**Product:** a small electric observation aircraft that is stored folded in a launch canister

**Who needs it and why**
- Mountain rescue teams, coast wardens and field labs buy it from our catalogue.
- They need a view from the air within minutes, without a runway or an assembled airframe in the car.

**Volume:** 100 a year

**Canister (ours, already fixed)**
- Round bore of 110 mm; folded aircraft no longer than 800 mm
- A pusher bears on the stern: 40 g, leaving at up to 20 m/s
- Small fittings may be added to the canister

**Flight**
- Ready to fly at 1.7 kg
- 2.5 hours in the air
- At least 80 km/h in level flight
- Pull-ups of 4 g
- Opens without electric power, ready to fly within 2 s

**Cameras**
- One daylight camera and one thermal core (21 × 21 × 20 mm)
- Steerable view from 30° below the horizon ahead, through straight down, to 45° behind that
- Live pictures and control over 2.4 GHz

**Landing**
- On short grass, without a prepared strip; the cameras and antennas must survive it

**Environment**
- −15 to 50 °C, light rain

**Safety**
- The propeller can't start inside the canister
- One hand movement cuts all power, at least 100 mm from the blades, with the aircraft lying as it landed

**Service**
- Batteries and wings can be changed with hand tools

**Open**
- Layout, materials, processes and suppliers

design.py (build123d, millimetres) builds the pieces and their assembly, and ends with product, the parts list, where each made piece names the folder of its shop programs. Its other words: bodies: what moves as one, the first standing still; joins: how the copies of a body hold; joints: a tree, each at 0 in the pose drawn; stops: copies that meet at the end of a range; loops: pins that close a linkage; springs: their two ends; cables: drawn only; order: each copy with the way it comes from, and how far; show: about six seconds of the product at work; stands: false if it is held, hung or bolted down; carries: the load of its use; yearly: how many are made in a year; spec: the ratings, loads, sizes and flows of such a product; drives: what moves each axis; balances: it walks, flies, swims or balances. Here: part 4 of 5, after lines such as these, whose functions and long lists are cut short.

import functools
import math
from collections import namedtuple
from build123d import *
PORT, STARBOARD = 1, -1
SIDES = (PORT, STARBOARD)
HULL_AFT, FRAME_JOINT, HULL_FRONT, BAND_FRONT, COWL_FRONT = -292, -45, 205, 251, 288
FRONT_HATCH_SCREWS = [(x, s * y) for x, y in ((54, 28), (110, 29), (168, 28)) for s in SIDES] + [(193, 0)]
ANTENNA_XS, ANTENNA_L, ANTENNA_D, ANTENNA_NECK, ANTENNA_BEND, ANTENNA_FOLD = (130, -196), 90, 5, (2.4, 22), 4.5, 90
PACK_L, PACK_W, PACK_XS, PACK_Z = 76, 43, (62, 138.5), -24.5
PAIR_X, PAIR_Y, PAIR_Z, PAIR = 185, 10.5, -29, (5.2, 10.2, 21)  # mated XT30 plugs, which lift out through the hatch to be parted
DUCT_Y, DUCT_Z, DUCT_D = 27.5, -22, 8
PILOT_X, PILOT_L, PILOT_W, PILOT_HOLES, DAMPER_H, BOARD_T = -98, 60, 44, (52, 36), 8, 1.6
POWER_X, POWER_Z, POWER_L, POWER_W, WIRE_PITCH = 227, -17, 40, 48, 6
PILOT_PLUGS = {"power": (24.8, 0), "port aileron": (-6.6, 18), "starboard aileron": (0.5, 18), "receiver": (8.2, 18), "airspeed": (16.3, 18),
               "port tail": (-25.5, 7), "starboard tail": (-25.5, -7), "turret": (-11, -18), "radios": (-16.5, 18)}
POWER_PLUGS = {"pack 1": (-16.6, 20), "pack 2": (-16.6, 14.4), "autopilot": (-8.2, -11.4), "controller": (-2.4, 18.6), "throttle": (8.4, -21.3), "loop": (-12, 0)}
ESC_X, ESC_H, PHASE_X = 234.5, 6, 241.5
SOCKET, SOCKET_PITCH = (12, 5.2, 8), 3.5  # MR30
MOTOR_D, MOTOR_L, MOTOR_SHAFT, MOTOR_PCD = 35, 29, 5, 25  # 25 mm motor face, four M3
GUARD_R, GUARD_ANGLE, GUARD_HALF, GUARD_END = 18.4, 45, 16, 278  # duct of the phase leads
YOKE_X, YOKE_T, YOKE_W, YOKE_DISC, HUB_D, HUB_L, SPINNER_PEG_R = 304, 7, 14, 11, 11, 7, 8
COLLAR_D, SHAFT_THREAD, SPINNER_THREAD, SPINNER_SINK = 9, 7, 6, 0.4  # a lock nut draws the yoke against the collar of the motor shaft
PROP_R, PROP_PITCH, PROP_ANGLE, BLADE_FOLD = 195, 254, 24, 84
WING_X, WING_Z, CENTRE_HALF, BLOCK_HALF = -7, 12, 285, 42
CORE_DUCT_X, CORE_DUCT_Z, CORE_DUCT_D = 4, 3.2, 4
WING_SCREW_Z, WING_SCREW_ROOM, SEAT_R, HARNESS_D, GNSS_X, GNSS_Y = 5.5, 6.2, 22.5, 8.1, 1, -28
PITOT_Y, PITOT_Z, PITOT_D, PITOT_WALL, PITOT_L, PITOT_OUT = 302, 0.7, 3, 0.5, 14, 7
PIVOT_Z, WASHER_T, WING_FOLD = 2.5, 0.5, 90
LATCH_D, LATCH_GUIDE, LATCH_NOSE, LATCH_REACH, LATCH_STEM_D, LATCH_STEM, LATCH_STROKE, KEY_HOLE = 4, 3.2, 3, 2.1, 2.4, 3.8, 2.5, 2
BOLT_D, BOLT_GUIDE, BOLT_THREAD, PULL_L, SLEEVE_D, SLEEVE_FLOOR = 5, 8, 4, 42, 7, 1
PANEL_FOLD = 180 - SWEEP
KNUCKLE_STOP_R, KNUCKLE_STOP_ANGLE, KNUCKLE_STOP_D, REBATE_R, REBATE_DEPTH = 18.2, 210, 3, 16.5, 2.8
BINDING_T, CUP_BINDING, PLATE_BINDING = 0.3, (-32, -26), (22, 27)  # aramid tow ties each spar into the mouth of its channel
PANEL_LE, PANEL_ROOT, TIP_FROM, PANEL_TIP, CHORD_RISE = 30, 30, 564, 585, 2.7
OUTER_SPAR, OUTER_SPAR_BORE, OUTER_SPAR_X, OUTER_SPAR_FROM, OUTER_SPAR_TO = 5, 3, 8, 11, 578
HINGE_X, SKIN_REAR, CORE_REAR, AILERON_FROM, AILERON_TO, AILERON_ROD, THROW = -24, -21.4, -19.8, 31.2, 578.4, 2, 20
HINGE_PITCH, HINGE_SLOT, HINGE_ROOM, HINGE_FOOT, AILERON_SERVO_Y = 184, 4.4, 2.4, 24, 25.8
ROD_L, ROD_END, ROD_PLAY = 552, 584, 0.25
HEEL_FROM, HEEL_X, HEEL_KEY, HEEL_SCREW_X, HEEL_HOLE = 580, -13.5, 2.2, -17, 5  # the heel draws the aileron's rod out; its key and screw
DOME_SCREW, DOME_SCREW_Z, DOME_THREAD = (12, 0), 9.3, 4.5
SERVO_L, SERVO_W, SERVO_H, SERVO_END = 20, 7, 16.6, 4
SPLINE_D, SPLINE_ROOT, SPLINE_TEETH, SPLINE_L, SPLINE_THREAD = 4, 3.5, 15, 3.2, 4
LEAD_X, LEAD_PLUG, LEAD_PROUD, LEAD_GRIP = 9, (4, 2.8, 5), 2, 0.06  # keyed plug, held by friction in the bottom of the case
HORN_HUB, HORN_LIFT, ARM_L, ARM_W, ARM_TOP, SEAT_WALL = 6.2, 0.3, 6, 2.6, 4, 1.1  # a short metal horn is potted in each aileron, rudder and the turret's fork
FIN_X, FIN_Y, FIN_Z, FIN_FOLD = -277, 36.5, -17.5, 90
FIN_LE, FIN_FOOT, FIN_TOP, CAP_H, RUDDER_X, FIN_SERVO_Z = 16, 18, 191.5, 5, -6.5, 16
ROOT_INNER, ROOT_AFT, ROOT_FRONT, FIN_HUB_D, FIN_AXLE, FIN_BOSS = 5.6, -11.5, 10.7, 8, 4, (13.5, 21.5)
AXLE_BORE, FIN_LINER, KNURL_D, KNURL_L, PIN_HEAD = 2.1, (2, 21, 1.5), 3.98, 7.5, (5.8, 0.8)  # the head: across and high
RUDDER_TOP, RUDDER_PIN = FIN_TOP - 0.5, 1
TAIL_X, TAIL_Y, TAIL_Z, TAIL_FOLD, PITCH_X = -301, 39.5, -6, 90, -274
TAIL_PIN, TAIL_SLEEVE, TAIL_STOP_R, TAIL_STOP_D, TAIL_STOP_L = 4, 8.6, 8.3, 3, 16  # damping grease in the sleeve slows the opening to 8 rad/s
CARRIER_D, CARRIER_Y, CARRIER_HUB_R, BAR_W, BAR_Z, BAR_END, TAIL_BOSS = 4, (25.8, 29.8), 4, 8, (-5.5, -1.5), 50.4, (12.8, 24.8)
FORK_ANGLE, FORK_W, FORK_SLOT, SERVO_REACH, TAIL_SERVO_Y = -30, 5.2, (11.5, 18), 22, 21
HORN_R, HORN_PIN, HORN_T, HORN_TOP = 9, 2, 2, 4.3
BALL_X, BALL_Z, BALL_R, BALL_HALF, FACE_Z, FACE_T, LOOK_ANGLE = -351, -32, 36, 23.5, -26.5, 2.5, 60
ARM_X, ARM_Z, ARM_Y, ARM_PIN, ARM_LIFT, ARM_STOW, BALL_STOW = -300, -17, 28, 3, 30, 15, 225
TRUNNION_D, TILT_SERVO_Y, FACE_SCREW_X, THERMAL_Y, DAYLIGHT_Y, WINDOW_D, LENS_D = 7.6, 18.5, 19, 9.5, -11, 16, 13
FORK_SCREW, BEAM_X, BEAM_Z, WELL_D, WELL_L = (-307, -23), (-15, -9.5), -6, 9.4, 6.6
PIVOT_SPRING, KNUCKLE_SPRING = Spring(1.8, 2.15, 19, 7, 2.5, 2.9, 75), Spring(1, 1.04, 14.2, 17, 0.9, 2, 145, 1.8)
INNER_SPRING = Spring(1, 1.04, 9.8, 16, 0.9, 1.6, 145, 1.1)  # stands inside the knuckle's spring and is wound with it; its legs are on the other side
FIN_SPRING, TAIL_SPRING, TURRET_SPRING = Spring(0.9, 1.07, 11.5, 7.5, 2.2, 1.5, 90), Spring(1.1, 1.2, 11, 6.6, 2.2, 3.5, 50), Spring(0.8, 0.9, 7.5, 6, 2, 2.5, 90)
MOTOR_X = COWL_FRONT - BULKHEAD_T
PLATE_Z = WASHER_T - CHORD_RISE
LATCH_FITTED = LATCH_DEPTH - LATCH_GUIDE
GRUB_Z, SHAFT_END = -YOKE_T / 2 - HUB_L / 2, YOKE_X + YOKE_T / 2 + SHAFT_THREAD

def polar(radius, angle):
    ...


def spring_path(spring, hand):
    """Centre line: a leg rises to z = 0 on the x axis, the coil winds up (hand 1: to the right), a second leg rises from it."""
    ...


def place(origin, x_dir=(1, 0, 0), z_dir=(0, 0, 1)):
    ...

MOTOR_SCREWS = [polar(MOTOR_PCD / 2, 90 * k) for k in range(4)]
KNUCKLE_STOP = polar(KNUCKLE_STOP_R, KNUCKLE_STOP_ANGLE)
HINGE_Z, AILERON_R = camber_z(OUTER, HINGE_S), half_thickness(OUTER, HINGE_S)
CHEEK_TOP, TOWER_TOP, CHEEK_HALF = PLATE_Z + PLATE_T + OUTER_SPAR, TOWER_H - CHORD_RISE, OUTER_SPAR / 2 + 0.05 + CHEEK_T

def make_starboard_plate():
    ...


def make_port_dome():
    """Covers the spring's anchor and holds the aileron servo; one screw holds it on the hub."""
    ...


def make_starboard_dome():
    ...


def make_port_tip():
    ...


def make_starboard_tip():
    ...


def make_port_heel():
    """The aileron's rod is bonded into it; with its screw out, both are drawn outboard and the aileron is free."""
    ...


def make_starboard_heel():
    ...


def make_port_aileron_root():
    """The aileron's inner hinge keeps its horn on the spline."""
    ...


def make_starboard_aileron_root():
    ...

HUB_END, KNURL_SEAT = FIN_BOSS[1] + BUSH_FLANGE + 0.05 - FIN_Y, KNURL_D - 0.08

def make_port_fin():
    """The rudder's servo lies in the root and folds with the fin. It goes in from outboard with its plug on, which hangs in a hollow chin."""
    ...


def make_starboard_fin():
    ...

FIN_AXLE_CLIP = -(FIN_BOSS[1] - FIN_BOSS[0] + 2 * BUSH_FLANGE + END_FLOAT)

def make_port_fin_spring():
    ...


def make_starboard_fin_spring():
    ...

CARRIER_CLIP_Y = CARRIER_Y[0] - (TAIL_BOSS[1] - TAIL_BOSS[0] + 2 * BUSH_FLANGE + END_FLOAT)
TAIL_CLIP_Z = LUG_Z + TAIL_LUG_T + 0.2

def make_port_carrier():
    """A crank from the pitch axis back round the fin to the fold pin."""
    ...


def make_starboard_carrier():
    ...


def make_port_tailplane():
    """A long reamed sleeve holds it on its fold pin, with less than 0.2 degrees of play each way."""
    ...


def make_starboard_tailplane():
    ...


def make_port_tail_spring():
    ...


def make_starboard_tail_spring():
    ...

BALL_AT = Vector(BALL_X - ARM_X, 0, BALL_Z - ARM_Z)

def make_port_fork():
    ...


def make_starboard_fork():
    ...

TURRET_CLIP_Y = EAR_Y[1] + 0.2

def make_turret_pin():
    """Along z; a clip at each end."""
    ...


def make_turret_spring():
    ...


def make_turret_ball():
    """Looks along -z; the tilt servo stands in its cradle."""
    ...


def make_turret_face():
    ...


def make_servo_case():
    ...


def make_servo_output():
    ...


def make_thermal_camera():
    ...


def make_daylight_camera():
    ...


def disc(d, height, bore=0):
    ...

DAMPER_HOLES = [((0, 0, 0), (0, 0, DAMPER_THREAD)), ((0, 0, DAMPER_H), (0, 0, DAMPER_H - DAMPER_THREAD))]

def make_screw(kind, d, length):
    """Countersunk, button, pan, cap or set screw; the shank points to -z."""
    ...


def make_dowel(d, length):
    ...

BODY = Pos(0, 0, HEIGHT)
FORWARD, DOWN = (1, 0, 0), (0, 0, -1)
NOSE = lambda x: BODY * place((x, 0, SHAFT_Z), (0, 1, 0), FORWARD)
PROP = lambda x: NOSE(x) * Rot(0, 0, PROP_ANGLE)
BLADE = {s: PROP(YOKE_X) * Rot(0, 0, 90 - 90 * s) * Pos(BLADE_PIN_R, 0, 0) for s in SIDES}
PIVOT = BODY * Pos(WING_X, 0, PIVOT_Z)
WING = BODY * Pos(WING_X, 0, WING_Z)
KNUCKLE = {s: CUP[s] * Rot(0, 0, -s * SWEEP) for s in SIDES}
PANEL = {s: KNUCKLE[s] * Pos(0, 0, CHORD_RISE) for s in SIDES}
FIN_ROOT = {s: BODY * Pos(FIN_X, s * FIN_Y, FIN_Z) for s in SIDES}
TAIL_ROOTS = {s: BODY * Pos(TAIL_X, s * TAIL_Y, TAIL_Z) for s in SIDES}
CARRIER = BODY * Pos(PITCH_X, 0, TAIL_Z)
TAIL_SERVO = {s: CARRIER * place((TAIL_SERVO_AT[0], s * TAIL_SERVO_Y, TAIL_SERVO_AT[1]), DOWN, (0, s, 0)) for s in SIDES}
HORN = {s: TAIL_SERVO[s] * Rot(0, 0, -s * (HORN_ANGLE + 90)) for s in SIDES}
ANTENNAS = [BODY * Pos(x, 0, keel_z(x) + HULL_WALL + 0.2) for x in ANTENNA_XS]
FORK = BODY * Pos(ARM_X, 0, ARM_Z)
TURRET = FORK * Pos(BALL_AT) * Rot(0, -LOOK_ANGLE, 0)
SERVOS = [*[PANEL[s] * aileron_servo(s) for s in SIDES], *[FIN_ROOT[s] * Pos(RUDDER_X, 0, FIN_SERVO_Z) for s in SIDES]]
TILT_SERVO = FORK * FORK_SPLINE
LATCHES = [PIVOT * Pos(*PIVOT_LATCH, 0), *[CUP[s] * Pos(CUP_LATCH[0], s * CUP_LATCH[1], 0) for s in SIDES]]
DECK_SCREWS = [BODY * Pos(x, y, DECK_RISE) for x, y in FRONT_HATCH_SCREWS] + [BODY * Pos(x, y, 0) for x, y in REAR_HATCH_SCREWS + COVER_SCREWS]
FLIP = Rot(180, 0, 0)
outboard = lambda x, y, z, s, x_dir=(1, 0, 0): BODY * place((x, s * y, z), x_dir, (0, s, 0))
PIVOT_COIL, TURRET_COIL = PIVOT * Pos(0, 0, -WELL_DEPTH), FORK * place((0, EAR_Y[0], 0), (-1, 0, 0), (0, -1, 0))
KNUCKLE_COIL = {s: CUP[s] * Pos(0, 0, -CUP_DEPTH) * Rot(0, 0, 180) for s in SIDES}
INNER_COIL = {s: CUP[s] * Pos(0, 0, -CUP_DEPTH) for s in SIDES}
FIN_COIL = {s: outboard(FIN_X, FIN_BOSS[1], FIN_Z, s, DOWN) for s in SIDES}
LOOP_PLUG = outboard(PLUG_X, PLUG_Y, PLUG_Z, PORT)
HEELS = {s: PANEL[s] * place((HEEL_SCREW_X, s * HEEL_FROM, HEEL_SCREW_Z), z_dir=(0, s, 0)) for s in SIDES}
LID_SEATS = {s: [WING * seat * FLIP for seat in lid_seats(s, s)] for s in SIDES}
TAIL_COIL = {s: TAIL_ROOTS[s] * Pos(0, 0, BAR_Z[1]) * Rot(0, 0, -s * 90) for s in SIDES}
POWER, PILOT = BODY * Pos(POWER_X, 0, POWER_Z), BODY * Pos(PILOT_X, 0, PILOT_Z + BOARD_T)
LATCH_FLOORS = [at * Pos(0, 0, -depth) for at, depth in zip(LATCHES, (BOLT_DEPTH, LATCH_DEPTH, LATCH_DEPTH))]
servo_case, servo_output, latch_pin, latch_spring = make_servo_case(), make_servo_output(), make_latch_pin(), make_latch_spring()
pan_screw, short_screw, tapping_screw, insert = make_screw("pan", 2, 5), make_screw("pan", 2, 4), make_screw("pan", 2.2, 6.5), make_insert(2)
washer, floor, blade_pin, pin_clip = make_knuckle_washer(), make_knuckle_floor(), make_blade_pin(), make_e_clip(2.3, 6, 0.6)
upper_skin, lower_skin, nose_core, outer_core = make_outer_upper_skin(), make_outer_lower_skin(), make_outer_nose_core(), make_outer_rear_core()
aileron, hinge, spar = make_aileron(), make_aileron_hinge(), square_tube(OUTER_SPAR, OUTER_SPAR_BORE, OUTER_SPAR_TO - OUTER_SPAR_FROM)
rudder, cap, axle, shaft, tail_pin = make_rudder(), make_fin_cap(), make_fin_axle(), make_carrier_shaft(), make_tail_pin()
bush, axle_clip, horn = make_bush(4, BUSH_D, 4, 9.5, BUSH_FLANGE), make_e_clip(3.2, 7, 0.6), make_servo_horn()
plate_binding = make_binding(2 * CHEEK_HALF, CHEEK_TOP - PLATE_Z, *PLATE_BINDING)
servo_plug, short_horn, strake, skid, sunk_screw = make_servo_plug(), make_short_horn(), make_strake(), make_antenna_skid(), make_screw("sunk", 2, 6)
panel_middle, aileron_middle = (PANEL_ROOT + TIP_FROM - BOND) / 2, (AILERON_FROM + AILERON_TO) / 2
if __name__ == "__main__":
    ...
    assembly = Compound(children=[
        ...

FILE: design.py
        PANEL[STARBOARD] * make_starboard_plate(),  # Starboard plate-1
        *[PANEL[s] * Pos(KNUCKLE_STOP[0], s * KNUCKLE_STOP[1], CHEEK_TOP - 10) * make_dowel(KNUCKLE_STOP_D, 10) for s in SIDES],  # Knuckle stop pin
        *[PANEL[s] * Pos(OUTER_SPAR_X, s * sum(PLATE_BINDING) / 2, PLATE_Z) * plate_binding for s in SIDES],  # Outer binding
        *[PANEL[s] * Pos(*DOME_SCREW, DOME_SCREW_Z) * make_screw("pan", 2, 8) for s in SIDES],  # Dome screw
        PANEL[PORT] * make_port_dome(),  # Port dome-1
        PANEL[STARBOARD] * make_starboard_dome(),  # Starboard dome-1
        *[PANEL[s] * Pos(OUTER_SPAR_X, s * (OUTER_SPAR_FROM + OUTER_SPAR_TO) / 2, CHEEK_TOP - OUTER_SPAR / 2) * spar for s in SIDES],  # Outer spar
        *[PANEL[s] * Pos(0, s * panel_middle, 0) * upper_skin for s in SIDES],  # Outer upper skin
        *[PANEL[s] * Pos(0, s * panel_middle, 0) * lower_skin for s in SIDES],  # Outer lower skin
        *[PANEL[s] * Pos(0, s * panel_middle, 0) * nose_core for s in SIDES],  # Outer nose core
        *[PANEL[s] * Pos(0, s * panel_middle, 0) * outer_core for s in SIDES],  # Outer rear core
        PANEL[PORT] * make_port_tip(),  # Port tip-1
        PANEL[STARBOARD] * make_starboard_tip(),  # Starboard tip-1
        PANEL[PORT] * make_port_heel(),  # Port heel-1
        PANEL[STARBOARD] * make_starboard_heel(),  # Starboard heel-1
        *[HEELS[s] * Pos(0, 0, PANEL_TIP - HEEL_FROM) * make_screw("sunk", 2, 8) for s in SIDES],  # Heel screw
        *[HEELS[s] * insert for s in SIDES],  # Heel insert
        *[PANEL[s] * Pos(0, s * aileron_middle, 0) * aileron for s in SIDES],  # Aileron
        *[PANEL[s] * Pos(HINGE_X, s * aileron_middle + k * HINGE_PITCH / 2, HINGE_Z) * hinge for s in SIDES for k in SIDES],  # Aileron hinge
        *[PANEL[s] * place((HINGE_X, s * (ROD_END - ROD_L), HINGE_Z), z_dir=(0, s, 0)) * disc(AILERON_ROD, ROD_L) for s in SIDES],  # Aileron rod
        PANEL[PORT] * make_port_aileron_root(),  # Port aileron root-1
        PANEL[STARBOARD] * make_starboard_aileron_root(),  # Starboard aileron root-1
        *[at * servo_case for at in [*SERVOS, *TAIL_SERVO.values()]],  # Servo case
        *[at * servo_output for at in [*SERVOS, *HORN.values()]],  # Servo output
        *[at * servo_plug for at in [*SERVOS, *TAIL_SERVO.values(), TILT_SERVO]],  # Servo plug
        *[at * short_horn for at in [*SERVOS, TILT_SERVO]],  # Short horn
        *[HORN[s] * horn for s in SIDES],  # Servo horn
        *[at * make_screw("pan", 1.6, 4) for at in [*[HORN[s] * Pos(0, 0, HORN_TOP) for s in SIDES], TILT_SERVO * Pos(0, 0, ARM_TOP)]],  # Horn screw
        *[HORN[s] * Pos(HORN_R, 0, HORN_TOP - HORN_T) * make_dowel(HORN_PIN, 6) for s in SIDES],  # Horn pin
        FIN_ROOT[PORT] * make_port_fin(),  # Port fin-1
        FIN_ROOT[STARBOARD] * make_starboard_fin(),  # Starboard fin-1
        *[FIN_ROOT[s] * rudder for s in SIDES],  # Rudder
        *[FIN_ROOT[s] * Pos(RUDDER_X, 0, RUDDER_TOP - 3) * make_dowel(RUDDER_PIN, 6) for s in SIDES],  # Rudder pin
        *[FIN_ROOT[s] * Pos(0, 0, FIN_TOP) * cap for s in SIDES],  # Fin cap
        *[outboard(FIN_X, FIN_Y + HUB_END, FIN_Z, s) * axle for s in SIDES],  # Fin axle
        *[outboard(FIN_X, FIN_Y + HUB_END + KNURL_L - FIN_LINER[1], FIN_Z, s) * disc(*FIN_LINER) for s in SIDES],  # Fin liner
        *[outboard(FIN_X, FIN_Y + HUB_END + FIN_AXLE_CLIP - 0.63, FIN_Z, s, (0, 0, 1)) * axle_clip for s in SIDES],  # Fin clip
        *[outboard(FIN_X, y, FIN_Z, s) * turn * bush for s in SIDES for y, turn in zip(FIN_BOSS, (FLIP, Pos()))],  # Fin bush
        FIN_COIL[PORT] * make_port_fin_spring(),  # Port fin spring-1
        FIN_COIL[STARBOARD] * make_starboard_fin_spring(),  # Starboard fin spring-1
        CARRIER * make_port_carrier(),  # Port carrier-1
        CARRIER * make_starboard_carrier(),  # Starboard carrier-1
        *[outboard(PITCH_X, 0, TAIL_Z, s) * shaft for s in SIDES],  # Carrier shaft
        *[outboard(PITCH_X, y, TAIL_Z, s) * turn * bush for s in SIDES for y, turn in zip(TAIL_BOSS, (FLIP, Pos()))],  # Carrier bush
        *[outboard(PITCH_X, CARRIER_CLIP_Y - 0.63, TAIL_Z, s, DOWN) * axle_clip for s in SIDES],  # Carrier clip
        *[TAIL_ROOTS[s] * Pos(0, s * TAIL_STOP_R, BAR_Z[0]) * make_dowel(TAIL_STOP_D, TAIL_STOP_L) for s in SIDES],  # Tail stop pin
        TAIL_COIL[PORT] * make_port_tail_spring(),  # Port tail spring-1
        TAIL_COIL[STARBOARD] * make_starboard_tail_spring(),  # Starboard tail spring-1
        TAIL_ROOTS[PORT] * make_port_tailplane(),  # Port tailplane-1
        TAIL_ROOTS[STARBOARD] * make_starboard_tailplane(),  # Starboard tailplane-1
        *[TAIL_ROOTS[s] * FLIP * tail_pin for s in SIDES],  # Tail pin
        *[TAIL_ROOTS[s] * Pos(0, 0, TAIL_CLIP_Z + 0.03) * axle_clip for s in SIDES],  # Tail pin clip
        FORK * make_port_fork(),  # Port fork-1
        FORK * make_starboard_fork(),  # Starboard fork-1
        outboard(FORK_SCREW[0], 3, FORK_SCREW[1], STARBOARD) * make_screw("pan", 2.2, 9.5),  # Fork screw-1
        FORK * Rot(90, 0, 0) * make_turret_pin(),  # Turret pin-1
        *[outboard(ARM_X, TURRET_CLIP_Y + 0.03, ARM_Z, s, (0, 0, 1)) * pin_clip for s in SIDES],  # Turret clip
        TURRET_COIL * make_turret_spring(),  # Turret spring-1
        TURRET * make_turret_ball(),  # Turret ball-1
        TURRET * make_turret_face(),  # Turret face-1
        TILT_SERVO * make_servo_case(),  # Tilt servo case-1
        TILT_SERVO * make_servo_output(),  # Tilt servo output-1
        *[TURRET * Pos(s * FACE_SCREW_X, 0, FACE_Z + FACE_T) * FLIP * insert for s in SIDES],  # Insert M2
        *[TURRET * Pos(s * FACE_SCREW_X, 0, FACE_Z) * FLIP * sunk_screw for s in SIDES],  # Face screw
        TURRET * Pos(0, THERMAL_Y, FACE_Z + 1.2) * make_thermal_camera(),  # Thermal camera-1
        TURRET * Pos(0, DAYLIGHT_Y, FACE_Z + 1.2) * make_daylight_camera(),  # Daylight camera-1
        TURRET * Pos(0, THERMAL_Y, FACE_Z) * disc(WINDOW_D, 1),  # Germanium window-1
        TURRET * Pos(0, DAYLIGHT_Y, FACE_Z) * disc(WINDOW_D, 1),  # Glass window-1
    ])


# ---------------------------------------------------------------- the product
CARBON, ARAMID, GREY, BLACK, PALE, FOAM = "#3a3533 plastic", "#8a7a3c plastic", "#68646c plastic", "#1e1e20 plastic", "#d5dbe4 plastic", "#e8e4d4 plastic"
ANODISED, ALLOY, STEEL = "black anodised aluminium", "aluminium", "stainless steel"
NYLON, HARD_ALLOY, WIRE = "PA12", "aluminium 7075-T6", "stainless spring steel 301"
STAINLESS = "stainless steel 420"  # turned from tempered bar, 600 MPa yield
RED, DARK, WHITE, CORE_D = "red rubber", "black rubber", "white rubber", 0.6
UP, AFT, LEFT, RIGHT = (0, 0, 1), (-1, 0, 0), (0, 1, 0), (0, -1, 0)
HAND, NUMBER = {PORT: "Port", STARBOARD: "Starboard"}, {PORT: 1, STARBOARD: 2}
MOTOR, SERVO = "brushless outrunner motor 35 x 29, 500 rpm/V, 14.4 V 210 W, with thermistor", "wing servo 20 x 7 x 17, metal gears, lead socket, 6 V, 0.15 N m"
RACE = "slim crossed-roller bearing 20 x 31 x 5, sealed, 16 N m static moment"
WIDE_SERVO, SAFETY = "wide-angle servo 20 x 7 x 17, 270 deg, metal gears, lead socket, 6 V, 0.15 N m", "MR30 cable socket and plug, 30 A"


def made(material, finish, *names):
    return {name: {"folder": name.lower().replace(" ", "_"), "material": material, "finish": finish} for name in names}


def bought(name, material, finish, grams, **more):
    return {"bought": name, "material": material, "finish": finish, "grams": grams, **more}


def handed(*names):
    return [f"{HAND[s]} {name}" for name in names for s in SIDES]


def thread(d, pitch, start, end, male=False):
    return {"male": male, "d": d, "pitch": pitch, "from": list(start), "to": list(end)}


def copies(name, first, last=None):
    return [f"{name}-{k}" for k in range(first, (last or first) + 1)]


def ones(*names):
    return [f"{name}-1" for name in names]


def on_side(side, *names, first=0):
    """The copies on one side; a name in lower case is a handed piece."""
    return [f"{HAND[side]} {name}-1" if name[0].islower() else f"{name}-{NUMBER[side] + first}" for name in names]


def link(side, name):
    return f"{HAND[side].lower()} {name}"


def both(name, port, starboard=None):
    return {link(PORT, name): port, link(STARBOARD, name): port if starboard is None else starboard}


def spot(location, *point):
    return [round(v, 3) for v in (location * Pos(*point)).position]


def way(location, *direction):
    return [round(v, 6) for v in (location * Pos(*direction)).position - location.position]


def joint(name, on, moves, location, axis, span=None, kind="hinge", **more):
    return {"name": name, "type": kind, "on": on, "moves": moves, "at": spot(location), "axis": way(location, *axis), **({"range": span} if span else {}), **more}


def wound(copy, location, spring, hand, fixed, moving):
    _, _, low, _, high = spring_path(spring, hand)
    return {"copy": copy, "from": [fixed, spot(location, *low @ 1)], "to": [moving, spot(location, *high @ 1)]}


def lead(d, finish, *runs, beside=0, over=0):
    """A cable along runs of (link, location, points), or so far beside and over that way."""
    points, side, through = [(body, Vector(spot(location, *point))) for body, location, *rest in runs for point in rest], Vector(0.1, 1, 0.1), []
    for k, (body, point) in enumerate(points):
        heading = (points[min(k + 1, len(points) - 1)][1] - points[max(k - 1, 0)][1]).normalized()
        if abs(heading.Z) < 0.3:
            side = Vector(-heading.Y, heading.X).normalized() * math.copysign(1, -side.cross(heading).Z)
        else:
            side = (side - heading * side.dot(heading)).normalized()
        through.append([body, [round(v, 2) for v in point + side * beside + heading.cross(side) * over], [round(v, 3) for v in heading]])
    return {"d": d, "finish": finish, "through": through}


def cores(count, *runs):
    """Return, supply and signal cores, side by side."""
    return [lead(CORE_D, finish, *runs, beside=(k - (count - 1) / 2) * CORE_D) for k, finish in enumerate([DARK, RED] + [WHITE] * (count - 2))]


def trefoil(*runs):
    """A servo's three cores, bunched to pass a small bore."""
    places = [polar(CORE_D / math.sqrt(3), 120 * k) for k in range(3)]
    return [lead(CORE_D, finish, *runs, beside=beside, over=over) for finish, (beside, over) in zip((DARK, RED, WHITE), places)]


def put(what, direction=None, travel=30, **more):
    return {"put": [what] if isinstance(what, str) else what, **({"from": list(direction), "travel": travel} if direction else {}), **more}


def group(name, *steps):
    return {"group": name, "steps": list(steps)}


def glued(base, *others):
    return [[other, base, "glue"] for other in others]


def pressed(base, *others):
    return [[other, base, "press"] for other in others]


from_shaft_end = lambda length: ((0, 0, SHAFT_END - MOTOR_X), (0, 0, SHAFT_END - MOTOR_X - length))

SPLINE_SCREW = thread(1.6, 0.35, (0, 0, SPLINE_L), (0, 0, SPLINE_L - SPLINE_THREAD))
PIECES = {
    **made("PC", CARBON, "Hull", "Front hatch", "Rear hatch", "Centre upper skin", "Centre lower skin", "Outer upper skin", "Outer lower skin", "Aileron"),
    **made("PC", ARAMID, "Receiver cover"),
    **made("PC", BLACK, "Tray"),
    **made(NYLON, CARBON, "Front frame", "Rear frame", "Tail block", "Tail cover", "Wing seat", "Hard point", "Aileron hinge", "Antenna skid",
           *handed("fairing", "lid", "aileron root", "tailplane")),
    **made(NYLON, BLACK, "Rudder", *handed("fin", "dome")),
    **made(NYLON, GREY, "Cowl", "Spinner"),
    **made(NYLON, "#3c3e44 plastic", "Turret ball", "Turret face", *handed("fork")),
    **made(NYLON, ARAMID, "Nose band", *handed("tip")),
    **made(NYLON, PALE, "Fin cap", *handed("heel")),
    **made(NYLON, "#c0281e plastic", "Plug grip"),
    **made("foam", FOAM, "Centre nose core", "Centre rear core", "Outer nose core", "Outer rear core"),
    **made("foam", BLACK, "Battery pad"),
    **made("acetal (POM)", "white plastic", "Pivot washer", "Knuckle washer"),
    **made(HARD_ALLOY, ANODISED, "Pivot housing", "Pivot shaft", "Knuckle floor", *handed("cup", "plate", "carrier")),
    **made(HARD_ALLOY, ALLOY, "Motor bulkhead", "Yoke", "Spring anchor", "Latch sleeve"),
    **made(STAINLESS, STEEL, "Fin axle", "Carrier shaft", "Tail pin", "Blade pin", "Turret pin", "Latch pin", "Latch bolt"),
    **made("stainless steel 304", STEEL, "Pitot tube", "Latch spring"),
    **made(WIRE, STEEL, "Pivot spring", "Turret spring", *handed("knuckle spring", "inner spring", "fin spring", "tail spring")),
    **made("FR4", "green plastic", "Autopilot", "Power board"),
    # Machine screws and the set screw have a nylon locking patch
    **{name: {"bought": "ISO7045 M2x5"} for name in ("Hatch screw", "Block screw")},
    **{name: {"bought": "ISO7045 M2x4"} for name in ("Board screw", "Floor screw")},
    "Dome screw": {"bought": "ISO7045 M2x8"},
    "Pull rod": {"bought": "ROD M2x42"},
    "Pull nut": {"bought": "ISO10511 M2"},
    "Tie screw": {"bought": "ISO4762 M2.5x40"},
    "Horn screw": {"bought": "ISO7045 M1.6x4"},
    "Propeller nut": {"bought": "ISO7040 M5"},
    "Tapping screw": {"bought": "TAPPING 2.2x6.5"},
    "Fork screw": {"bought": "TAPPING 2.2x9.5"},
    "Spinner screw": {"bought": "ISO10642 M2x10"},
    "Motor screw": {"bought": "ISO10642 M3x6"},
    "Housing screw": {"bought": "ISO10642 M2.5x8"},
    **{name: {"bought": "ISO10642 M2x6"} for name in ("Face screw", "Lid screw")},
    "Heel screw": {"bought": "ISO10642 M2x8"},
    "Wing screw": {"bought": "ISO7380 M3x14"},
    "Set screw": {"bought": "ISO4026 M3x3"},
    **{name: {"bought": "INSERT M2x4"} for name in ("Insert M2", "Block insert", "Lid insert", "Heel insert")},
    "Insert M2.5": {"bought": "INSERT M2.5x4"},
    "Pivot stop pin": {"bought": "ISO2338 4x6"},
    "Wing dowel": {"bought": "ISO2338 5x6"},
    "Tie spacer": bought("spacer sleeve 4 x 2.7 x 35, stainless steel", "stainless steel 304", STEEL, 1.9),
    "Knuckle stop pin": bought("hardened dowel pin 3 m6 x 10, steel, ISO 8734", "hardened steel, 60 HRC", "ground steel", 0.55),
    "Tail stop pin": bought("hardened dowel pin 3 m6 x 16, steel, ISO 8734", "hardened steel, 60 HRC", "ground steel", 0.9),
    "Horn pin": {"bought": "ISO2338 2x6"},
    "Rudder pin": {"bought": "ISO2338 1x6"},
    **{name: {"bought": "DIN6799 3.2"} for name in ("Carrier clip", "Fin clip", "Tail pin clip")},
    **{name: {"bought": "DIN6799 2.3"} for name in ("Blade clip", "Turret clip")},
    "Pivot circlip": bought("shaft circlip DIN 471 12 x 1, groove 11.5 x 1.1", "spring steel", "blackened steel", 0.5, flexible=True),
    "Knuckle circlip": bought("shaft circlip DIN 471 20 x 1.2, groove 19 x 1.3", "spring steel", "blackened steel", 1.3, flexible=True),
    "Pivot bush": bought("flanged plain bush 12 x 14 x 15, flange 20, plastic", "acetal (POM)", "#4a4a4a plastic", 1.1),
    "Knuckle inner ring": bought(RACE, "bearing steel 100Cr6", "ground steel", 6),
    "Knuckle outer ring": bought(RACE, "bearing steel 100Cr6", "ground steel", 8.8),
    **{name: bought("aramid cord 0.3, wound wet with epoxy", "aramid cord", ARAMID, grams) for name, grams in (("Centre binding", 0.1), ("Outer binding", 0.07))},
    **{name: bought("flanged plain bush 4 x 5.5 x 4, flange 9.5, plastic", "acetal (POM)", "#4a4a4a plastic", 0.1) for name in ("Fin bush", "Carrier bush")},
    "Pivot liner": bought("nylon tube 8 x 7, cable bush, cut to 39", "PA6", "white plastic", 0.5),
    "Fin liner": bought("nylon tube 2 x 1.5, cable bush, cut to 21", "PA6", "white plastic", 0.03),
    "Knuckle liner": bought("nylon tube 6 x 5, cable bush, cut to 21.5", "PA6", "white plastic", 0.2),
    "Motor base": bought(MOTOR, "aluminium 6061-T6", "black paint", 15, threads=[thread(3, 0.5, (x, y, 0), (x, y, -4)) for x, y in MOTOR_SCREWS]),
    "Motor windings": bought(MOTOR, "copper", "copper", 45),
    "Motor bell": bought(MOTOR, "steel C45", "#b0802c paint", 39,
                         threads=[thread(MOTOR_SHAFT, 0.8, *from_shaft_end(SHAFT_THREAD + 0.5), male=True), thread(2, 0.4, *from_shaft_end(SPINNER_THREAD))]),
    "Blade": bought("folding propeller blade 15.5 x 10 in, carbon, root 8 x 3", "carbon fibre", "#4c4644 plastic", 8),
    "Servo case": bought(SERVO, "aluminium 6061-T6", "#8c1c1c paint", 5.5),
    "Servo output": bought(SERVO, "steel C45", "steel", 0.5, threads=[SPLINE_SCREW]),
    "Servo horn": bought("servo horn, 4 mm spline, 2 mm hole at 9", "aluminium 6061-T6", "#8c1c1c paint", 0.4),
    "Short horn": bought("servo horn, 4 mm spline, arm 6", "aluminium 6061-T6", "#8c1c1c paint", 0.25),
    "Servo plug": bought("keyed servo plug, 3 poles at 1 mm pitch, 2 A", "PA6", "white plastic", 0.1),
    "Tilt servo case": bought(WIDE_SERVO, "aluminium 6061-T6", "#8c1c1c paint", 5.5),
    "Tilt servo output": bought(WIDE_SERVO, "steel C45", "steel", 0.5, threads=[SPLINE_SCREW]),
    "Battery pack": bought("lithium-ion pack 4S1P 21700, 14.4 V 5 Ah 15 A, with balancing protection board, thermistor and pull ribbon", "PVC", "#2a55a8 plastic", 300),
    "Pack plugs": bought("XT30 plug and socket, mated, 30 A", "PA6", "#e0b020 plastic", 2),
    "Motor controller": bought("brushless motor controller 4S 40 A, with brake, phase current limit, thermistor input and motor socket", "FR4", BLACK, 10),
    "Data radio": bought("data radio modem 2.4 GHz, 5 V 0.8 W", "FR4", STEEL, 8),
    "Video radio": bought("video encoder and transmitter 2.4 GHz, 5 V 1.6 W, with heat sink", "aluminium 6061-T6", ALLOY, 18),
    "Satellite receiver": bought("GNSS receiver with patch antenna, 5 V", "FR4", "#c8b89a plastic", 5),
    "Airspeed sensor": bought("differential pressure sensor 1 kPa, I2C, 5 V", "PBT-GF30", BLACK, 1),
    "Thermal camera": bought("thermal camera core 640 x 512 with 9 mm lens, 5 V 1.2 W", "aluminium 6061-T6", "black paint", 15),
    "Daylight camera": bought("HD camera module 1080p with lens, 5 V 1 W", "ABS", BLACK, 9),
    "Germanium window": bought("germanium window 16 x 1", "glass", "#50485c paint", 1.1),
    "Glass window": bought("optical glass window 16 x 1", "glass", "clear", 0.5),
    **{name: bought("sleeve dipole 2.4 GHz, 90 mm, on a self-erecting spring hinge of 20 N mm, flange mount", "PVC", BLACK, grams) for name, grams in (("Antenna base", 1), ("Antenna", 2))},
    "Safety socket": bought(SAFETY, "PA6", "#e0b020 plastic", 1),
    "Safety plug": bought(SAFETY, "PA6", "#e0b020 plastic", 1.5),
    "Damper": bought("anti-vibration standoff M2 x 8, female both ends", "rubber", "black rubber", 0.4, threads=[thread(2, 0.4, *ends) for ends in DAMPER_HOLES]),
    "Centre spar": bought("pultruded carbon tube 8 x 8, bore 6.5, cut to 622", "carbon fibre", BLACK, 29.6),
    "Outer spar": bought("pultruded carbon tube 5 x 5, bore 3, cut to 567", "carbon fibre", BLACK, 16),
    "Aileron rod": bought("pultruded carbon rod 2, cut to 552", "carbon fibre", BLACK, 2.7),
    "Strake": bought("pultruded carbon flat 20 x 1, cut to 242, with a 4 mm hole", "carbon fibre", BLACK, 7.5),
}
PIECES["Latch bolt"]["threads"] = [thread(2, 0.4, (0, 0, -BOLT_GUIDE), (0, 0, BOLT_THREAD + 0.8 - BOLT_GUIDE))]

BODIES = {
    "body": ["Hull-1"],
    "propeller": ones("Motor bell", "Yoke", "Set screw", "Propeller nut", "Spinner", "Spinner screw") + copies("Blade pin", 1, 2) + copies("Blade clip", 1, 2),
    "centre wing": ones("Pivot shaft", "Pivot liner", "Pivot washer", "Pivot stop pin", "Pivot circlip", "Wing seat", "Centre lower skin", "Centre upper skin", "Centre nose core",
                        "Centre spar", "Hard point", "Satellite receiver", "Receiver cover", "Pitot tube", "Airspeed sensor")
                   + copies("Wing screw", 1, 4) + copies("Wing dowel", 1, 4) + copies("Latch spring", 2, 3)
                   + copies("Floor screw", 1, 6) + copies("Lid screw", 1, 6) + copies("Lid insert", 1, 6)
                   + [copy for s in SIDES for copy in on_side(s, "Centre rear core", "cup", "Centre binding", "fairing", "lid", "Knuckle outer ring", "Knuckle floor", "knuckle spring", "inner spring")],
    "fork": ones("Port fork", "Starboard fork", "Fork screw", "Tilt servo output") + ["Short horn-5", "Horn screw-3"],
    "ball": ones("Turret ball", "Turret face", "Thermal camera", "Daylight camera", "Germanium window", "Glass window", "Tilt servo case")
            + ["Servo plug-7"] + copies("Face screw", 1, 2) + copies("Insert M2", len(DECK_SCREWS) + 1, len(DECK_SCREWS) + 2),
    "wing latch": ones("Latch bolt", "Pull rod", "Pull nut"),
}
PARKED = {"propeller": -PROP_ANGLE, **both("blade fold", BLADE_FOLD)}  # the blades are turned level by hand, and laid along the nose
FREED = {"wing latch": LATCH_STROKE, **both("latch", LATCH_STROKE)}
FOLDED = {**both("fin fold", FIN_FOLD), **both("panel fold", PANEL_FOLD)}
JOINTS = [
    joint("propeller", "body", "propeller", PROP(YOKE_X), UP),
    joint("wing swivel", "body", "centre wing", PIVOT, DOWN, [0, WING_FOLD], after=PARKED | FREED | FOLDED),
    joint("wing latch", "body", "wing latch", LATCHES[0], DOWN, [0, LATCH_STROKE], "slide"),
    joint("turret lift", "body", "fork", FORK, LEFT, [0, ARM_LIFT]),
    joint("camera tilt", "fork", "ball", TURRET, LEFT, [-ARM_STOW, BALL_STOW]),
]


def servo_drive(name, k, unit="Servo", ratio=1):
    return {"joint": name, "by": [f"{unit} case-{k}", f"{unit} output-{k}"], "rated": round(0.08 * ratio, 3), "peak": round(0.15 * ratio, 3), "speed": round(600 / ratio)}


DRIVES = [{"joint": "propeller", "by": ["Motor base-1", "Motor bell-1"], "rated": 0.2, "peak": 0.28, "speed": 39000}, servo_drive("camera tilt", 1, "Tilt servo")]
STOPS = [{"joint": "wing swivel", "at": at, "between": ones("Pivot stop pin", "Pivot housing")} for at in (0, WING_FOLD)] \
    + [{"joint": "turret lift", "at": at, "between": ones("Port fork", "Tail block")} for at in (0, ARM_LIFT)] \
    + [{"joint": "wing latch", "at": at, "between": ones("Latch bolt", seat)} for at, seat in ((0, "Pivot washer"), (LATCH_STROKE, "Latch sleeve"))]
latch_coil = lambda k, fixed, moving: {"copy": f"Latch spring-{k + 1}", "from": [fixed, spot(LATCH_FLOORS[k])], "to": [moving, spot(LATCH_FLOORS[k], 0, 0, LATCH_FITTED)]}
SPRINGS = [wound("Pivot spring-1", PIVOT_COIL, PIVOT_SPRING, -1, "body", "centre wing"), wound("Turret spring-1", TURRET_COIL, TURRET_SPRING, -1, "body", "fork"),
           latch_coil(0, "body", "wing latch")]
LOOPS = []
WHIPS = ("front antenna", "rear antenna")
for k, name in enumerate(WHIPS, 1):
    unit = [f"Antenna base-{k}", f"Antenna-{k}"]
    BODIES[name] = unit[1:]
    JOINTS += [joint(name, "body", name, ANTENNAS[k - 1] * Pos(0, 0, -ANTENNA_BEND), LEFT, [0, ANTENNA_FOLD], holds_by=unit)]
    STOPS += [{"joint": name, "at": end, "between": unit} for end in (0, ANTENNA_FOLD)]
JOINS = [
    *glued("Hull-1", *ones("Front frame", "Rear frame"), *copies("Antenna base", 1, 2), *copies("Antenna skid", 1, 2), *copies("Strake", 1, 2)),
    *glued("Front frame-1", *ones("Rear frame", "Nose band", "Safety socket")), *glued("Rear frame-1", *copies("Strake", 1, 2)),
    *pressed("Front frame-1", *copies("Insert M2", 1, len(FRONT_HATCH_SCREWS)), *copies("Insert M2.5", 1, 4)), *pressed("Nose band-1", *copies("Insert M2.5", 5, 7)),
    *pressed("Rear frame-1", *copies("Insert M2", len(FRONT_HATCH_SCREWS) + 1, len(DECK_SCREWS) - 2), *copies("Block insert", 1, 4)),
    *pressed("Tail block-1", *copies("Insert M2", len(DECK_SCREWS) - 1, len(DECK_SCREWS)), *copies("Fin bush", 1, 4), *copies("Carrier bush", 1, 4)),
    *glued("Tail block-1", *copies("Servo case", 5, 6)), *glued("Front hatch-1", "Battery pad-1"), *glued("Tray-1", *ones("Data radio", "Video radio")),
    *glued("Power board-1", "Motor controller-1"), *pressed("Safety socket-1", "Safety plug-1"), *glued("Safety plug-1", "Plug grip-1"),
    *[[pair, "Front frame-1", "rests"] for pair in copies("Pack plugs", 1, 2)],
    *pressed("Pivot housing-1", *ones("Pivot bush", "Latch sleeve")), *pressed("Pivot shaft-1", "Pivot stop pin-1", *copies("Wing dowel", 1, 4)), *glued("Pivot shaft-1", "Pivot liner-1"),
    *glued("Centre spar-1", *ones("Centre nose core", "Hard point"), *copies("Centre rear core", 1, 2)),
    *glued("Centre lower skin-1", *ones("Centre nose core", "Hard point", "Wing seat", "Centre upper skin"), *copies("Centre rear core", 1, 2)),
    *glued("Centre upper skin-1", *ones("Centre nose core", "Hard point", "Receiver cover"), *copies("Centre rear core", 1, 2)),
    *glued("Hard point-1", "Satellite receiver-1"), *glued("Port fairing-1", *ones("Pitot tube", "Airspeed sensor")),
    *[[f"Servo plug-{k}", case, "press"] for k, case in enumerate(copies("Servo case", 1, 6) + ["Tilt servo case-1"], 1)],
    *glued("Port fork-1", "Short horn-5"), *pressed("Turret ball-1", *BODIES["ball"][-2:]), *glued("Turret ball-1", "Tilt servo case-1"),
    *glued("Turret face-1", *ones("Thermal camera", "Daylight camera", "Germanium window", "Glass window")),
]
for s in SIDES:
    n, at = NUMBER[s], functools.partial(link, s)
    one = lambda name, first=0: on_side(s, name, first=first)[0]
    hinges = copies("Aileron hinge", 2 * n - 1, 2 * n)
    BODIES |= {
        at("blade"): on_side(s, "Blade"),
        at("latch"): on_side(s, "Latch pin"),
        at("panel"): on_side(s, "plate", "Knuckle washer", "Knuckle inner ring", "Spring anchor", "Knuckle liner", "Knuckle circlip", "Knuckle stop pin", "dome", "Dome screw",
                             "Outer spar", "Outer binding", "Outer upper skin", "Outer lower skin", "Outer nose core", "Outer rear core", "tip", "Servo case", "Servo plug",
                             "heel", "Heel screw", "Heel insert", "Aileron rod") + hinges,
        at("aileron"): on_side(s, "Aileron", "aileron root", "Short horn", "Servo output"),
        at("fin"): on_side(s, "fin", "Fin cap", "Fin axle", "Fin liner", "Fin clip") + on_side(s, "Servo case", "Servo plug", first=2),
        at("rudder"): on_side(s, "Rudder", "Rudder pin") + on_side(s, "Short horn", "Servo output", first=2),
        at("horn"): on_side(s, "Servo horn", "Horn screw", "Horn pin") + [one("Servo output", 4)],
        at("carrier"): on_side(s, "carrier", "Carrier shaft", "Carrier clip", "Tail stop pin", "Tail pin", "Tail pin clip", "tail spring"),
        at("tailplane"): on_side(s, "tailplane"),
    }
    JOINTS += [
        joint(at("blade fold"), "propeller", at("blade"), BLADE[s], LEFT, [0, BLADE_FOLD], holds_by="load", after={"propeller": -PROP_ANGLE}),
        joint(at("panel fold"), "centre wing", at("panel"), KNUCKLE[s], (0, 0, -s), [0, PANEL_FOLD], after=PARKED | {at("latch"): LATCH_STROKE}),
        joint(at("latch"), "centre wing", at("latch"), LATCHES[n], DOWN, [0, LATCH_STROKE], "slide"),
        joint(at("aileron"), at("panel"), at("aileron"), PANEL[s] * Pos(HINGE_X, s * AILERON_FROM, HINGE_Z), LEFT, [-THROW, THROW]),
        joint(at("fin fold"), "body", at("fin"), FIN_ROOT[s], LEFT, [0, FIN_FOLD]),
        joint(at("rudder"), at("fin"), at("rudder"), SERVOS[n + 1], UP, [-THROW, THROW]),
        joint(at("elevator"), "body", at("carrier"), CARRIER * Pos(0, s * CARRIER_Y[0], 0), LEFT, [-THROW, THROW]),
        joint(at("horn"), "body", at("horn"), HORN[s], (0, 0, s)),
        joint(at("tail fold"), at("carrier"), at("tailplane"), TAIL_ROOTS[s], (0, 0, -s), [0, TAIL_FOLD], after={at("fin fold"): FIN_FOLD}),
    ]
    LOOPS += [{"between": [at("carrier"), at("horn")], "type": "slot", "at": spot(HORN[s], HORN_R, 0, sum(CARRIER_Y) / 2 - TAIL_SERVO_Y), "axis": list(LEFT), "along": way(HORN[s], *AFT)}]
    DRIVES += [servo_drive(at("aileron"), n), servo_drive(at("rudder"), n + 2), servo_drive(at("elevator"), n + 4, ratio=SERVO_REACH / HORN_R - 1)]
    STOPS += [{"joint": at(name), "at": end, "between": pair} for name, travel, pair in (
        ("panel fold", PANEL_FOLD, on_side(s, "Knuckle stop pin", "cup")), ("fin fold", FIN_FOLD, [one("fin"), "Rear frame-1"]),
        ("tail fold", TAIL_FOLD, on_side(s, "tailplane", "Tail stop pin"))) for end in (0, travel)]
    STOPS += [{"joint": at("blade fold"), "at": 0, "between": [one("Blade"), "Yoke-1"]}]
    STOPS += [{"joint": at("latch"), "at": end, "between": [one("Latch pin"), one(seat)]} for end, seat in ((0, "Knuckle washer"), (LATCH_STROKE, "cup"))]
    SPRINGS += [latch_coil(n, "centre wing", at("latch")),
                wound(one("knuckle spring"), KNUCKLE_COIL[s], KNUCKLE_SPRING, -s, "centre wing", at("panel")),
                wound(one("inner spring"), INNER_COIL[s], INNER_SPRING, -s, "centre wing", at("panel")),
                wound(one("fin spring"), FIN_COIL[s], FIN_SPRING, s, "body", at("fin")),
                wound(one("tail spring"), TAIL_COIL[s], TAIL_SPRING, -s, at("carrier"), at("tailplane"))]
    JOINS += [
        *glued(one("cup"), "Centre spar-1", one("fairing"), one("Centre binding")), *glued(one("fairing"), *ones("Centre upper skin", "Centre lower skin")),
        *pressed(one("fairing"), *copies("Lid insert", 3 * n - 2, 3 * n)), *pressed(one("tip"), one("Heel insert")), *glued(one("heel"), one("Aileron rod")),
        *pressed(one("cup"), one("Knuckle outer ring")), *pressed(one("plate"), one("Knuckle stop pin"), one("Knuckle inner ring")),
        *glued(one("plate"), *on_side(s, "Outer spar", "Outer binding")), *glued(one("Spring anchor"), one("Knuckle liner")), *glued(one("dome"), one("Servo case")),
        *glued(one("Outer lower skin"), *on_side(s, "Outer nose core", "Outer rear core", "Outer upper skin", "tip"), *hinges),
        *glued(one("Outer upper skin"), *on_side(s, "Outer nose core", "Outer rear core", "tip"), *hinges), *glued(one("Outer rear core"), *hinges),
        *glued(one("Outer spar"), *on_side(s, "tip", "Outer nose core", "Outer rear core")),
        *glued(one("aileron root"), *on_side(s, "Aileron", "Short horn")), *pressed(one("Short horn"), one("Servo output")),
        *glued(one("fin"), one("Fin cap"), one("Servo case", 2)), *pressed(one("fin"), one("Fin axle")), *glued(one("Fin axle"), one("Fin liner")),
        *pressed(one("Rudder"), one("Rudder pin")), *glued(one("Rudder"), one("Short horn", 2)), *pressed(one("Short horn", 2), one("Servo output", 2)),
        *pressed(one("carrier"), *on_side(s, "Carrier shaft", "Tail pin", "Tail stop pin")), *pressed(one("Servo horn"), one("Horn pin")),
    ]


def path(location, *moves):
    return {"path": [way(location, *move) for move in moves]}


def side_steps(s):
    """What is built aside for one side: outer panel, knuckle, fin, and the tailplane's carrier and servo."""
    n, at, out, inward = NUMBER[s], functools.partial(link, s), way(PANEL[s], 0, s, 0), way(PANEL[s], 0, -s, 0)
    here = lambda *names, first=0: on_side(s, *names, first=first)
    return [
        group(at("root"), put(here("plate")), put(here("Knuckle stop pin"), UP), put(here("Knuckle washer"), DOWN)),
        group(at("flap"), put(here("Aileron")), put(here("aileron root"), inward), put(here("Short horn"), inward)),
        group(at("hinge pin"), put(here("heel")), put(here("Aileron rod"), inward)),
        group(at("outer wing"), put(here("Outer lower skin")), put(here("Outer spar"), UP), put(here("Outer nose core"), UP), put(here("Outer rear core"), UP),
              put(copies("Aileron hinge", 2 * n - 1, 2 * n), UP), put(here("Outer upper skin"), UP), put(here("tip"), out), put(here("Heel insert"), out),
              put("@" + at("root"), inward, 50), put(here("Outer binding"), in_place="wound"),
              put("@" + at("flap"), way(PANEL[s], *AFT)), put("@" + at("hinge pin"), out, 580), put(here("Heel screw"), out)),
        group(at("wing servo"), put(here("Servo case", "Servo output")), put(here("Servo plug"), inward)),
        group(at("knuckle"), put(here("cup")), put(here("Knuckle outer ring", "Knuckle inner ring"), DOWN)),
        group(at("anchor"), put(here("Spring anchor")), put(here("Knuckle liner"), UP)),
        group(at("rudder unit"), put(here("Rudder")), put(here("Short horn", first=2), DOWN), put(here("Rudder pin"), UP)),
        group(at("helm"), put(here("Servo case", "Servo output", first=2)), put(here("Servo plug", first=2), DOWN), put("@" + at("rudder unit"), UP)),
        group(at("fin unit"), put(here("fin")), put(here("Fin axle"), (0, -s, 0)), put(here("Fin liner"), (0, -s, 0)), put("@" + at("helm"), (0, s, 0)),
              put(here("Fin cap"), UP), put(here("fin spring"), (0, -s, 0))),
        group(at("crank"), put(here("carrier")), put(here("Carrier shaft"), (0, s, 0)), put(here("Tail pin", "Tail stop pin"), DOWN)),
        group(at("lever"), put(here("Servo horn")), put(here("Horn pin"), (0, s, 0))),
        group(at("tail servo"), put(here("Servo case", "Servo output", first=4)), put(here("Servo plug", first=4), (0, -s, 0)),
              put("@" + at("lever"), (0, s, 0)), put(here("Horn screw"), (0, s, 0))),
    ]


def tail_steps(s):
    """On the bench. Each fin goes on upright with its spring slack; it is clipped and tied there, and the spring's inner leg is pushed round behind its hook."""
    n, at, here, out = NUMBER[s], functools.partial(link, s), functools.partial(on_side, s), (0, s, 0)
    inside = lambda height: path(BODY, (0, -5 * s, 0), (0, 0, height))
    return [put(f"Fin bush-{2 * n - 1}", **inside(-30)), put(f"Carrier bush-{2 * n - 1}", **inside(30)), put([f"Fin bush-{2 * n}", f"Carrier bush-{2 * n}"], out),
            put("@" + at("tail servo"), out), put("@" + at("crank"), out), put(here("Carrier clip"), UP), put("@" + at("fin unit"), out, 50), put(here("Fin clip"), DOWN)]


def tailplane_steps(s):
    return [put(on_side(s, "tail spring"), UP), put(on_side(s, "tailplane"), UP), put(on_side(s, "Tail pin clip"), AFT)]


def wing_steps(s):
    """The knuckle's two springs go in last, from above, and are wound by their anchor."""
    n, at, here = NUMBER[s], functools.partial(link, s), functools.partial(on_side, s)
    return [put("@" + at("knuckle"), (0, s, 0), 40), put(here("Centre binding"), in_place="wound"), put(here("fairing"), UP, 40),
            put(here("Latch spring", first=1), UP), put(here("Latch pin"), UP), put("@" + at("outer wing"), UP), put(here("Knuckle circlip"), DOWN),
            put(here("Knuckle floor"), DOWN), put(copies("Floor screw", 3 * n - 2, 3 * n), DOWN), put(here("knuckle spring"), UP), put(here("inner spring"), UP), put("@" + at("anchor"), UP),
            put("@" + at("wing servo"), **path(PANEL[s], (0, -s * (SPLINE_L + 0.1), 0), (0, 0, 30))), put(here("dome"), UP), put(here("Dome screw"), UP),
            *[put(f"Lid insert-{k}", way(seat, *UP)) for k, seat in enumerate(LID_SEATS[s], 3 * n - 2)]]


def lid_steps(s):
    return [put(on_side(s, "lid"), DOWN), *[put(f"Lid screw-{k}", way(seat, *UP)) for k, seat in enumerate(LID_SEATS[s], 3 * NUMBER[s] - 2)]]


LOOK, DECK_COUNT = way(TURRET, *DOWN), len(DECK_SCREWS)
ORDER = [
    *side_steps(PORT), *side_steps(STARBOARD),
    group("wing", put("Centre lower skin-1"), put("Centre spar-1", UP), put("Centre nose core-1", UP), put("Hard point-1", UP), put(copies("Centre rear core", 1, 2), UP),
          put("Satellite receiver-1", UP), put("Centre upper skin-1", UP), put("Wing seat-1", DOWN), *wing_steps(PORT), *wing_steps(STARBOARD),
          put("Airspeed sensor-1", DOWN), put("Pitot tube-1", FORWARD), *lid_steps(PORT), *lid_steps(STARBOARD)),
    group("spindle", put("Pivot shaft-1"), put(copies("Wing dowel", 1, 4) + ones("Pivot liner"), UP, 45), put("Pivot washer-1", DOWN, 45)),
    group("bolt", put("Latch sleeve-1"), put("Latch spring-1", UP), put("Latch bolt-1", UP), put("Pull rod-1", DOWN, 45), put("Pull nut-1", DOWN)),
    group("pivot", put("Pivot housing-1"), put("Pivot bush-1", DOWN), put("Pivot spring-1", UP),
          put("@spindle", UP, 45, turn={"at": spot(PIVOT), "axis": list(UP), "angle": PIVOT_SPRING.preload}),
          put("Pivot circlip-1", DOWN), put("Pivot stop pin-1", UP), put("@bolt", DOWN)),
    group("cameras", put("Turret face-1"), put(ones("Germanium window", "Glass window"), LOOK), put(ones("Thermal camera", "Daylight camera"), way(TURRET, *UP))),
    group("tilt servo", put(ones("Tilt servo case", "Tilt servo output")), put("Servo plug-7", RIGHT)),
    group("driven fork", put("Port fork-1"), put("Short horn-5", RIGHT)),
    group("turret", put("Turret ball-1"), put(copies("Insert M2", DECK_COUNT + 1, DECK_COUNT + 2), LOOK), put("@tilt servo", LOOK, 50),
          put("@cameras", LOOK), put(copies("Face screw", 1, 2), LOOK), put("@driven fork", LEFT, 40), put("Horn screw-3", LEFT),
          put("Starboard fork-1", RIGHT, 40), put("Fork screw-1", RIGHT, 40), put("Turret spring-1", LEFT)),
    group("avionics", put("Tray-1"), put(copies("Damper", 1, 4) + ones("Data radio", "Video radio"), UP), put(copies("Board screw", 1, 4), DOWN),
          put("Autopilot-1", UP), put(copies("Board screw", 5, 8), UP)),
    group("tail", put("Tail block-1"), put(copies("Insert M2", DECK_COUNT - 1, DECK_COUNT), UP), *tail_steps(PORT), *tail_steps(STARBOARD),
          put("@turret", AFT, 40), put("Turret pin-1", LEFT, 90), put(copies("Turret clip", 1, 2), DOWN)),
    group("power unit", put("Power board-1"), put("Motor controller-1", DOWN)),
    group("loop plug", put("Safety plug-1"), put("Plug grip-1", LEFT)),
    group("band", put("Nose band-1"), put(copies("Insert M2.5", 5, 7), FORWARD), put("@power unit", FORWARD, 50)),
    group("motor", put(ones("Motor base", "Motor windings", "Motor bell")), put("Motor bulkhead-1", FORWARD), put(copies("Motor screw", 1, 4), FORWARD)),
    group("drive", put("Cowl-1"), put(copies("Tie spacer", 1, 3), FORWARD, 45), put("@motor", FORWARD, 45)),
    group("airscrew", put("Yoke-1"), put("Blade-1", way(BLADE[PORT], *FORWARD)), put("Blade-2", way(BLADE[STARBOARD], *FORWARD)),
          *[put(on_side(s, "Blade pin"), way(BLADE[s], *LEFT)) for s in SIDES], put(copies("Blade clip", 1, 2), FORWARD)),
    put("Hull-1"), *[put([f"Antenna base-{k}", f"Antenna-{k}"], UP, 150) for k in (1, 2)], put(copies("Antenna skid", 1, 2), DOWN, 100),
    *[put(on_side(s, "Strake"), **path(BODY, (0, -5 * s, 0), (0, 0, 30))) for s in SIDES],
    put("Front frame-1", UP, 70), put("Rear frame-1", UP, 70),
    put(copies("Insert M2", 1, DECK_COUNT - 2) + copies("Insert M2.5", 1, 4) + copies("Block insert", 1, 4), UP),
    put("@tail", UP, 70), put(copies("Block screw", 1, 4), UP), *tailplane_steps(PORT), *tailplane_steps(STARBOARD),
    put("@band", FORWARD), put("Safety socket-1", LEFT), put("@drive", FORWARD), put(copies("Tie screw", 1, 3), FORWARD, 45),
    put("@pivot", UP, 60), put(copies("Housing screw", 1, 4), UP),
    put("@avionics", UP, 50), put(copies("Tapping screw", 1, 4), UP, 40),
    put("@wing", UP, 60), put(copies("Wing screw", 1, 4), UP), put("Receiver cover-1", UP),
    put("Battery pack-1", **path(BODY, (30, 0, 0), (0, 0, 60))), put("Battery pack-2", UP, 60), put(copies("Pack plugs", 1, 2), UP, 40),
    group("lid", put("Front hatch-1"), put("Battery pad-1", DOWN)), put("@lid", UP), put("Rear hatch-1", UP), put("Tail cover-1", UP), put(copies("Hatch screw", 1, DECK_COUNT), UP),
    put("@airscrew", FORWARD), put("Propeller nut-1", FORWARD), put("Set screw-1", way(BLADE[PORT], *FORWARD), 40),
    put("Spinner-1", FORWARD, 40), put("Spinner screw-1", FORWARD), put("@loop plug", LEFT),
]

# Rails. Battery, 14.4 V: two packs in parallel, 16 A at full power and 3 A in cruise, through a 25 A fuse, the loop plug and a shunt; three leads of 1.5 mm2 run aft to its socket.
#   The loop plug is the main switch and the stop: pulled, it cuts every drive and every rail. A charger then takes its place, on the first and third pole.
#   Motor rail, 14.4 V 15 A: from the shunt to the motor controller, and three phases and the thermistor's pair to the motor, by plugs on the controller.
#   The propeller could take more than the motor bears: the controller holds the phase current to 14 A (0.27 N m, 10 N of thrust), and lowers it from 100 C.
#   Servo rail, 6 V 5 A and 7 A at peaks, and avionics rail, 5 V 1.1 A: two step-down converters on the power board. One cable with 2 A contacts, three for 6 V and
#   four for the return, takes both to the autopilot and brings back the throttle signal.
# The autopilot's timers drive the seven servos, each by its own three-core lead and contacts. Its 5 V feeds the cameras (turret leads), the two radios (serial leads),
#   the satellite receiver and the airspeed sensor. Each wing lead has its own small plug, which passes the hollow pivot.
# Two reed switches on the power board: a magnet in the canister holds the throttle shut, and a magnetic key on it holds both converters off, and with them
#   the controller's logic (standby, 0.4 mA), until it is drawn before the launch.
# The contacts of the turret, rudder and power leads go into their housings after threading, and the loop plug's socket is soldered on outside its port.
# The body is vented and drained, so both boards are lacquered
def from_pilot(plug, by=0):
    x, y = PILOT_PLUGS[plug]
    x, y = (x + by, y) if abs(y) > PILOT_W / 3 else (x, y + by)
    return ("body", PILOT, (x, y, 0), (x, y, 5))


def up_the_pivot(plug, x, y):
    """Beside the pull rod of the wing latch."""
    return [from_pilot(plug), ("body", BODY, (-72, 14 + y, -8 + x), (-58, 10 + y, -13 + x), (-36, 9 + y, -35 + x), (-19, 7 + y, -44 + x), (WING_X + x, y, -37), (WING_X + x, y, -28)),
            ("centre wing", WING, (x, y, -2))]


def along_the_wing(s, z):
    return ("centre wing", WING, (0, s * 6, z), (0, s * 19, z), (CORE_DUCT_X, s * 36, z + (s < 0) * 2.5), (CORE_DUCT_X, s * 46, z), (CORE_DUCT_X, s * (CENTRE_HALF + 5), z))


def to_the_tail(plug, y, by):
    return [from_pilot(plug, by), ("body", BODY, (-135, y, -10), (-200, y, -10))]


def through_the_block(y, z):
    return ("body", BODY, (-235, y, z), (-262, y, z))


def into_the_ball(z):
    return [*to_the_tail("turret", -14, z), through_the_block(0, z - 16), ("body", BODY, (HULL_AFT + 5, z, -13), (HULL_AFT, z, -12.6)),
            ("fork", FORK, (-7, z, 4.6), (-14, -6, 3.5 + z), (-17.5, -19, -0.5 + z), (-21, -25.2, -4.4 + z), (-31, -25.2, -8.2 + z), (-45, -28, -15 + z), BALL_AT + (0, -22, z))]


ON_POWER = lambda plug, dx=0, dy=0, z=0: (POWER_PLUGS[plug][0] + dx, POWER_PLUGS[plug][1] + dy, z)
PLUG_END, PLUG_OUT = (LEAD_X, 0, -SERVO_H - LEAD_PROUD), (LEAD_X, 0, -SERVO_H - LEAD_PROUD - 0.8)  # on a servo
CABLES = [
    *[lead(2.3, colour, ("body", POWER, ON_POWER("loop", k * SOCKET_PITCH), ON_POWER("loop", k * SOCKET_PITCH, 1.5, -5 - k)),
           ("body", BODY * Pos(0, *polar(1.35, -120 * k - 90)), (208, 16, -25), (198, 22, -24), (180, DUCT_Y, DUCT_Z), (22, DUCT_Y, DUCT_Z), (12, 22, -20)),
           ("body", LOOP_PLUG, (7 + k, 1.5 + 2.4 * k, -17), (k * SOCKET_PITCH, 0, -14), (k * SOCKET_PITCH, 0, -SOCKET[2])))
      for k, colour in ((-1, RED), (0, RED), (1, DARK))],
    *[lead(2.3, colour, ("body", BODY, *([(x + PACK_L / 2 - 4, s * (13 + k), PACK_Z + PACK_W / 2 - 0.5), (x + PACK_L / 2 + 6, s * (13 + k), -1.2)] if x < PACK_XS[1] else []),
                         (PACK_XS[1] + PACK_L / 2 - 2, s * (13 + k), -1.2 - 1.8 * (x == PACK_XS[1])),
                         (PAIR_X - 2, s * PAIR_Y + s * 2 * k, -1), (PAIR_X, s * PAIR_Y + s * 2 * k, PAIR_Z + PAIR[2])))
      for x, s in zip(PACK_XS, SIDES) for colour, k in ((RED, -1.25), (DARK, 1.25))],
    *[lead(2.3, colour, ("body", BODY, (PAIR_X, s * PAIR_Y + k * 2.5, PAIR_Z), (PAIR_X + 5, s * PAIR_Y + k * 2.5, PAIR_Z - 5),
                         (197, s * 6 + 4 + k * 2.5, -22), (205, 14 + 3 * s + k * 1.3, -8.5)),
           ("body", POWER, ON_POWER(plug, dx - 1, 0, 6 + dx / 2), ON_POWER(plug, dx, 0, BOARD_T)))
      for plug, s in zip(("pack 1", "pack 2"), SIDES) for colour, k, dx in ((RED, -1, 0), (DARK, 1, WIRE_PITCH))],
    *[lead(2.8, colour, ("body", POWER, ON_POWER("controller", dx), ON_POWER("controller", dx, -2, -4), (dx - 2, 10, -3))) for colour, dx in ((RED, 0), (DARK, WIRE_PITCH))],
    *[lead(1.1, colour, ("body", POWER, ON_POWER("throttle", 3.6 * k), ON_POWER("throttle", 3.6 * k, 3, -3), (8 + 3 * k, -10, -3))) for k, colour in enumerate((WHITE, DARK, RED))],
    *[lead(d, colour, ("body", BODY, (PHASE_X, y, POWER_Z - ESC_H - SOCKET[2] / 2), (PHASE_X + 3, y + 3, -33), (248, 12 + y / 2, -26)),
           ("body", NOSE(MOTOR_X), *[(*polar(GUARD_R + 2.6, GUARD_ANGLE + turn), z) for z in (-37, -32, -7)], (*polar(MOTOR_D / 2 - 1, GUARD_ANGLE + turn), -2)))
      for d, colour, y, turn in ((2.3, DARK, -3.5, -7), (2.3, DARK, 0, 0), (2.3, DARK, 3.5, 7), (1.2, WHITE, 5.4, 12))],

    lead(3, DARK, from_pilot("power"), ("body", BODY, (-58, -10, -12), (-25, -24, DUCT_Z), (15, -DUCT_Y, DUCT_Z), (180, -DUCT_Y, DUCT_Z)),
         ("body", POWER, (-27, -16, 9), ON_POWER("autopilot", -6, 0, 13), ON_POWER("autopilot", z=BOARD_T))),
    *cores(4, *up_the_pivot("airspeed", 1.3, 1.3), along_the_wing(PORT, 3.8), ("centre wing", WING, (6, 297.5, 0.6), (9.5, 301, -2.15), (20, PITOT_Y, -2.15), (25, PITOT_Y, -1))),
    *cores(4, *up_the_pivot("receiver", 1.3, -1.3), ("centre wing", WING, (0, -6, 4), (0, -16, 4), (GNSS_X, GNSS_Y + 6.5, 4))),
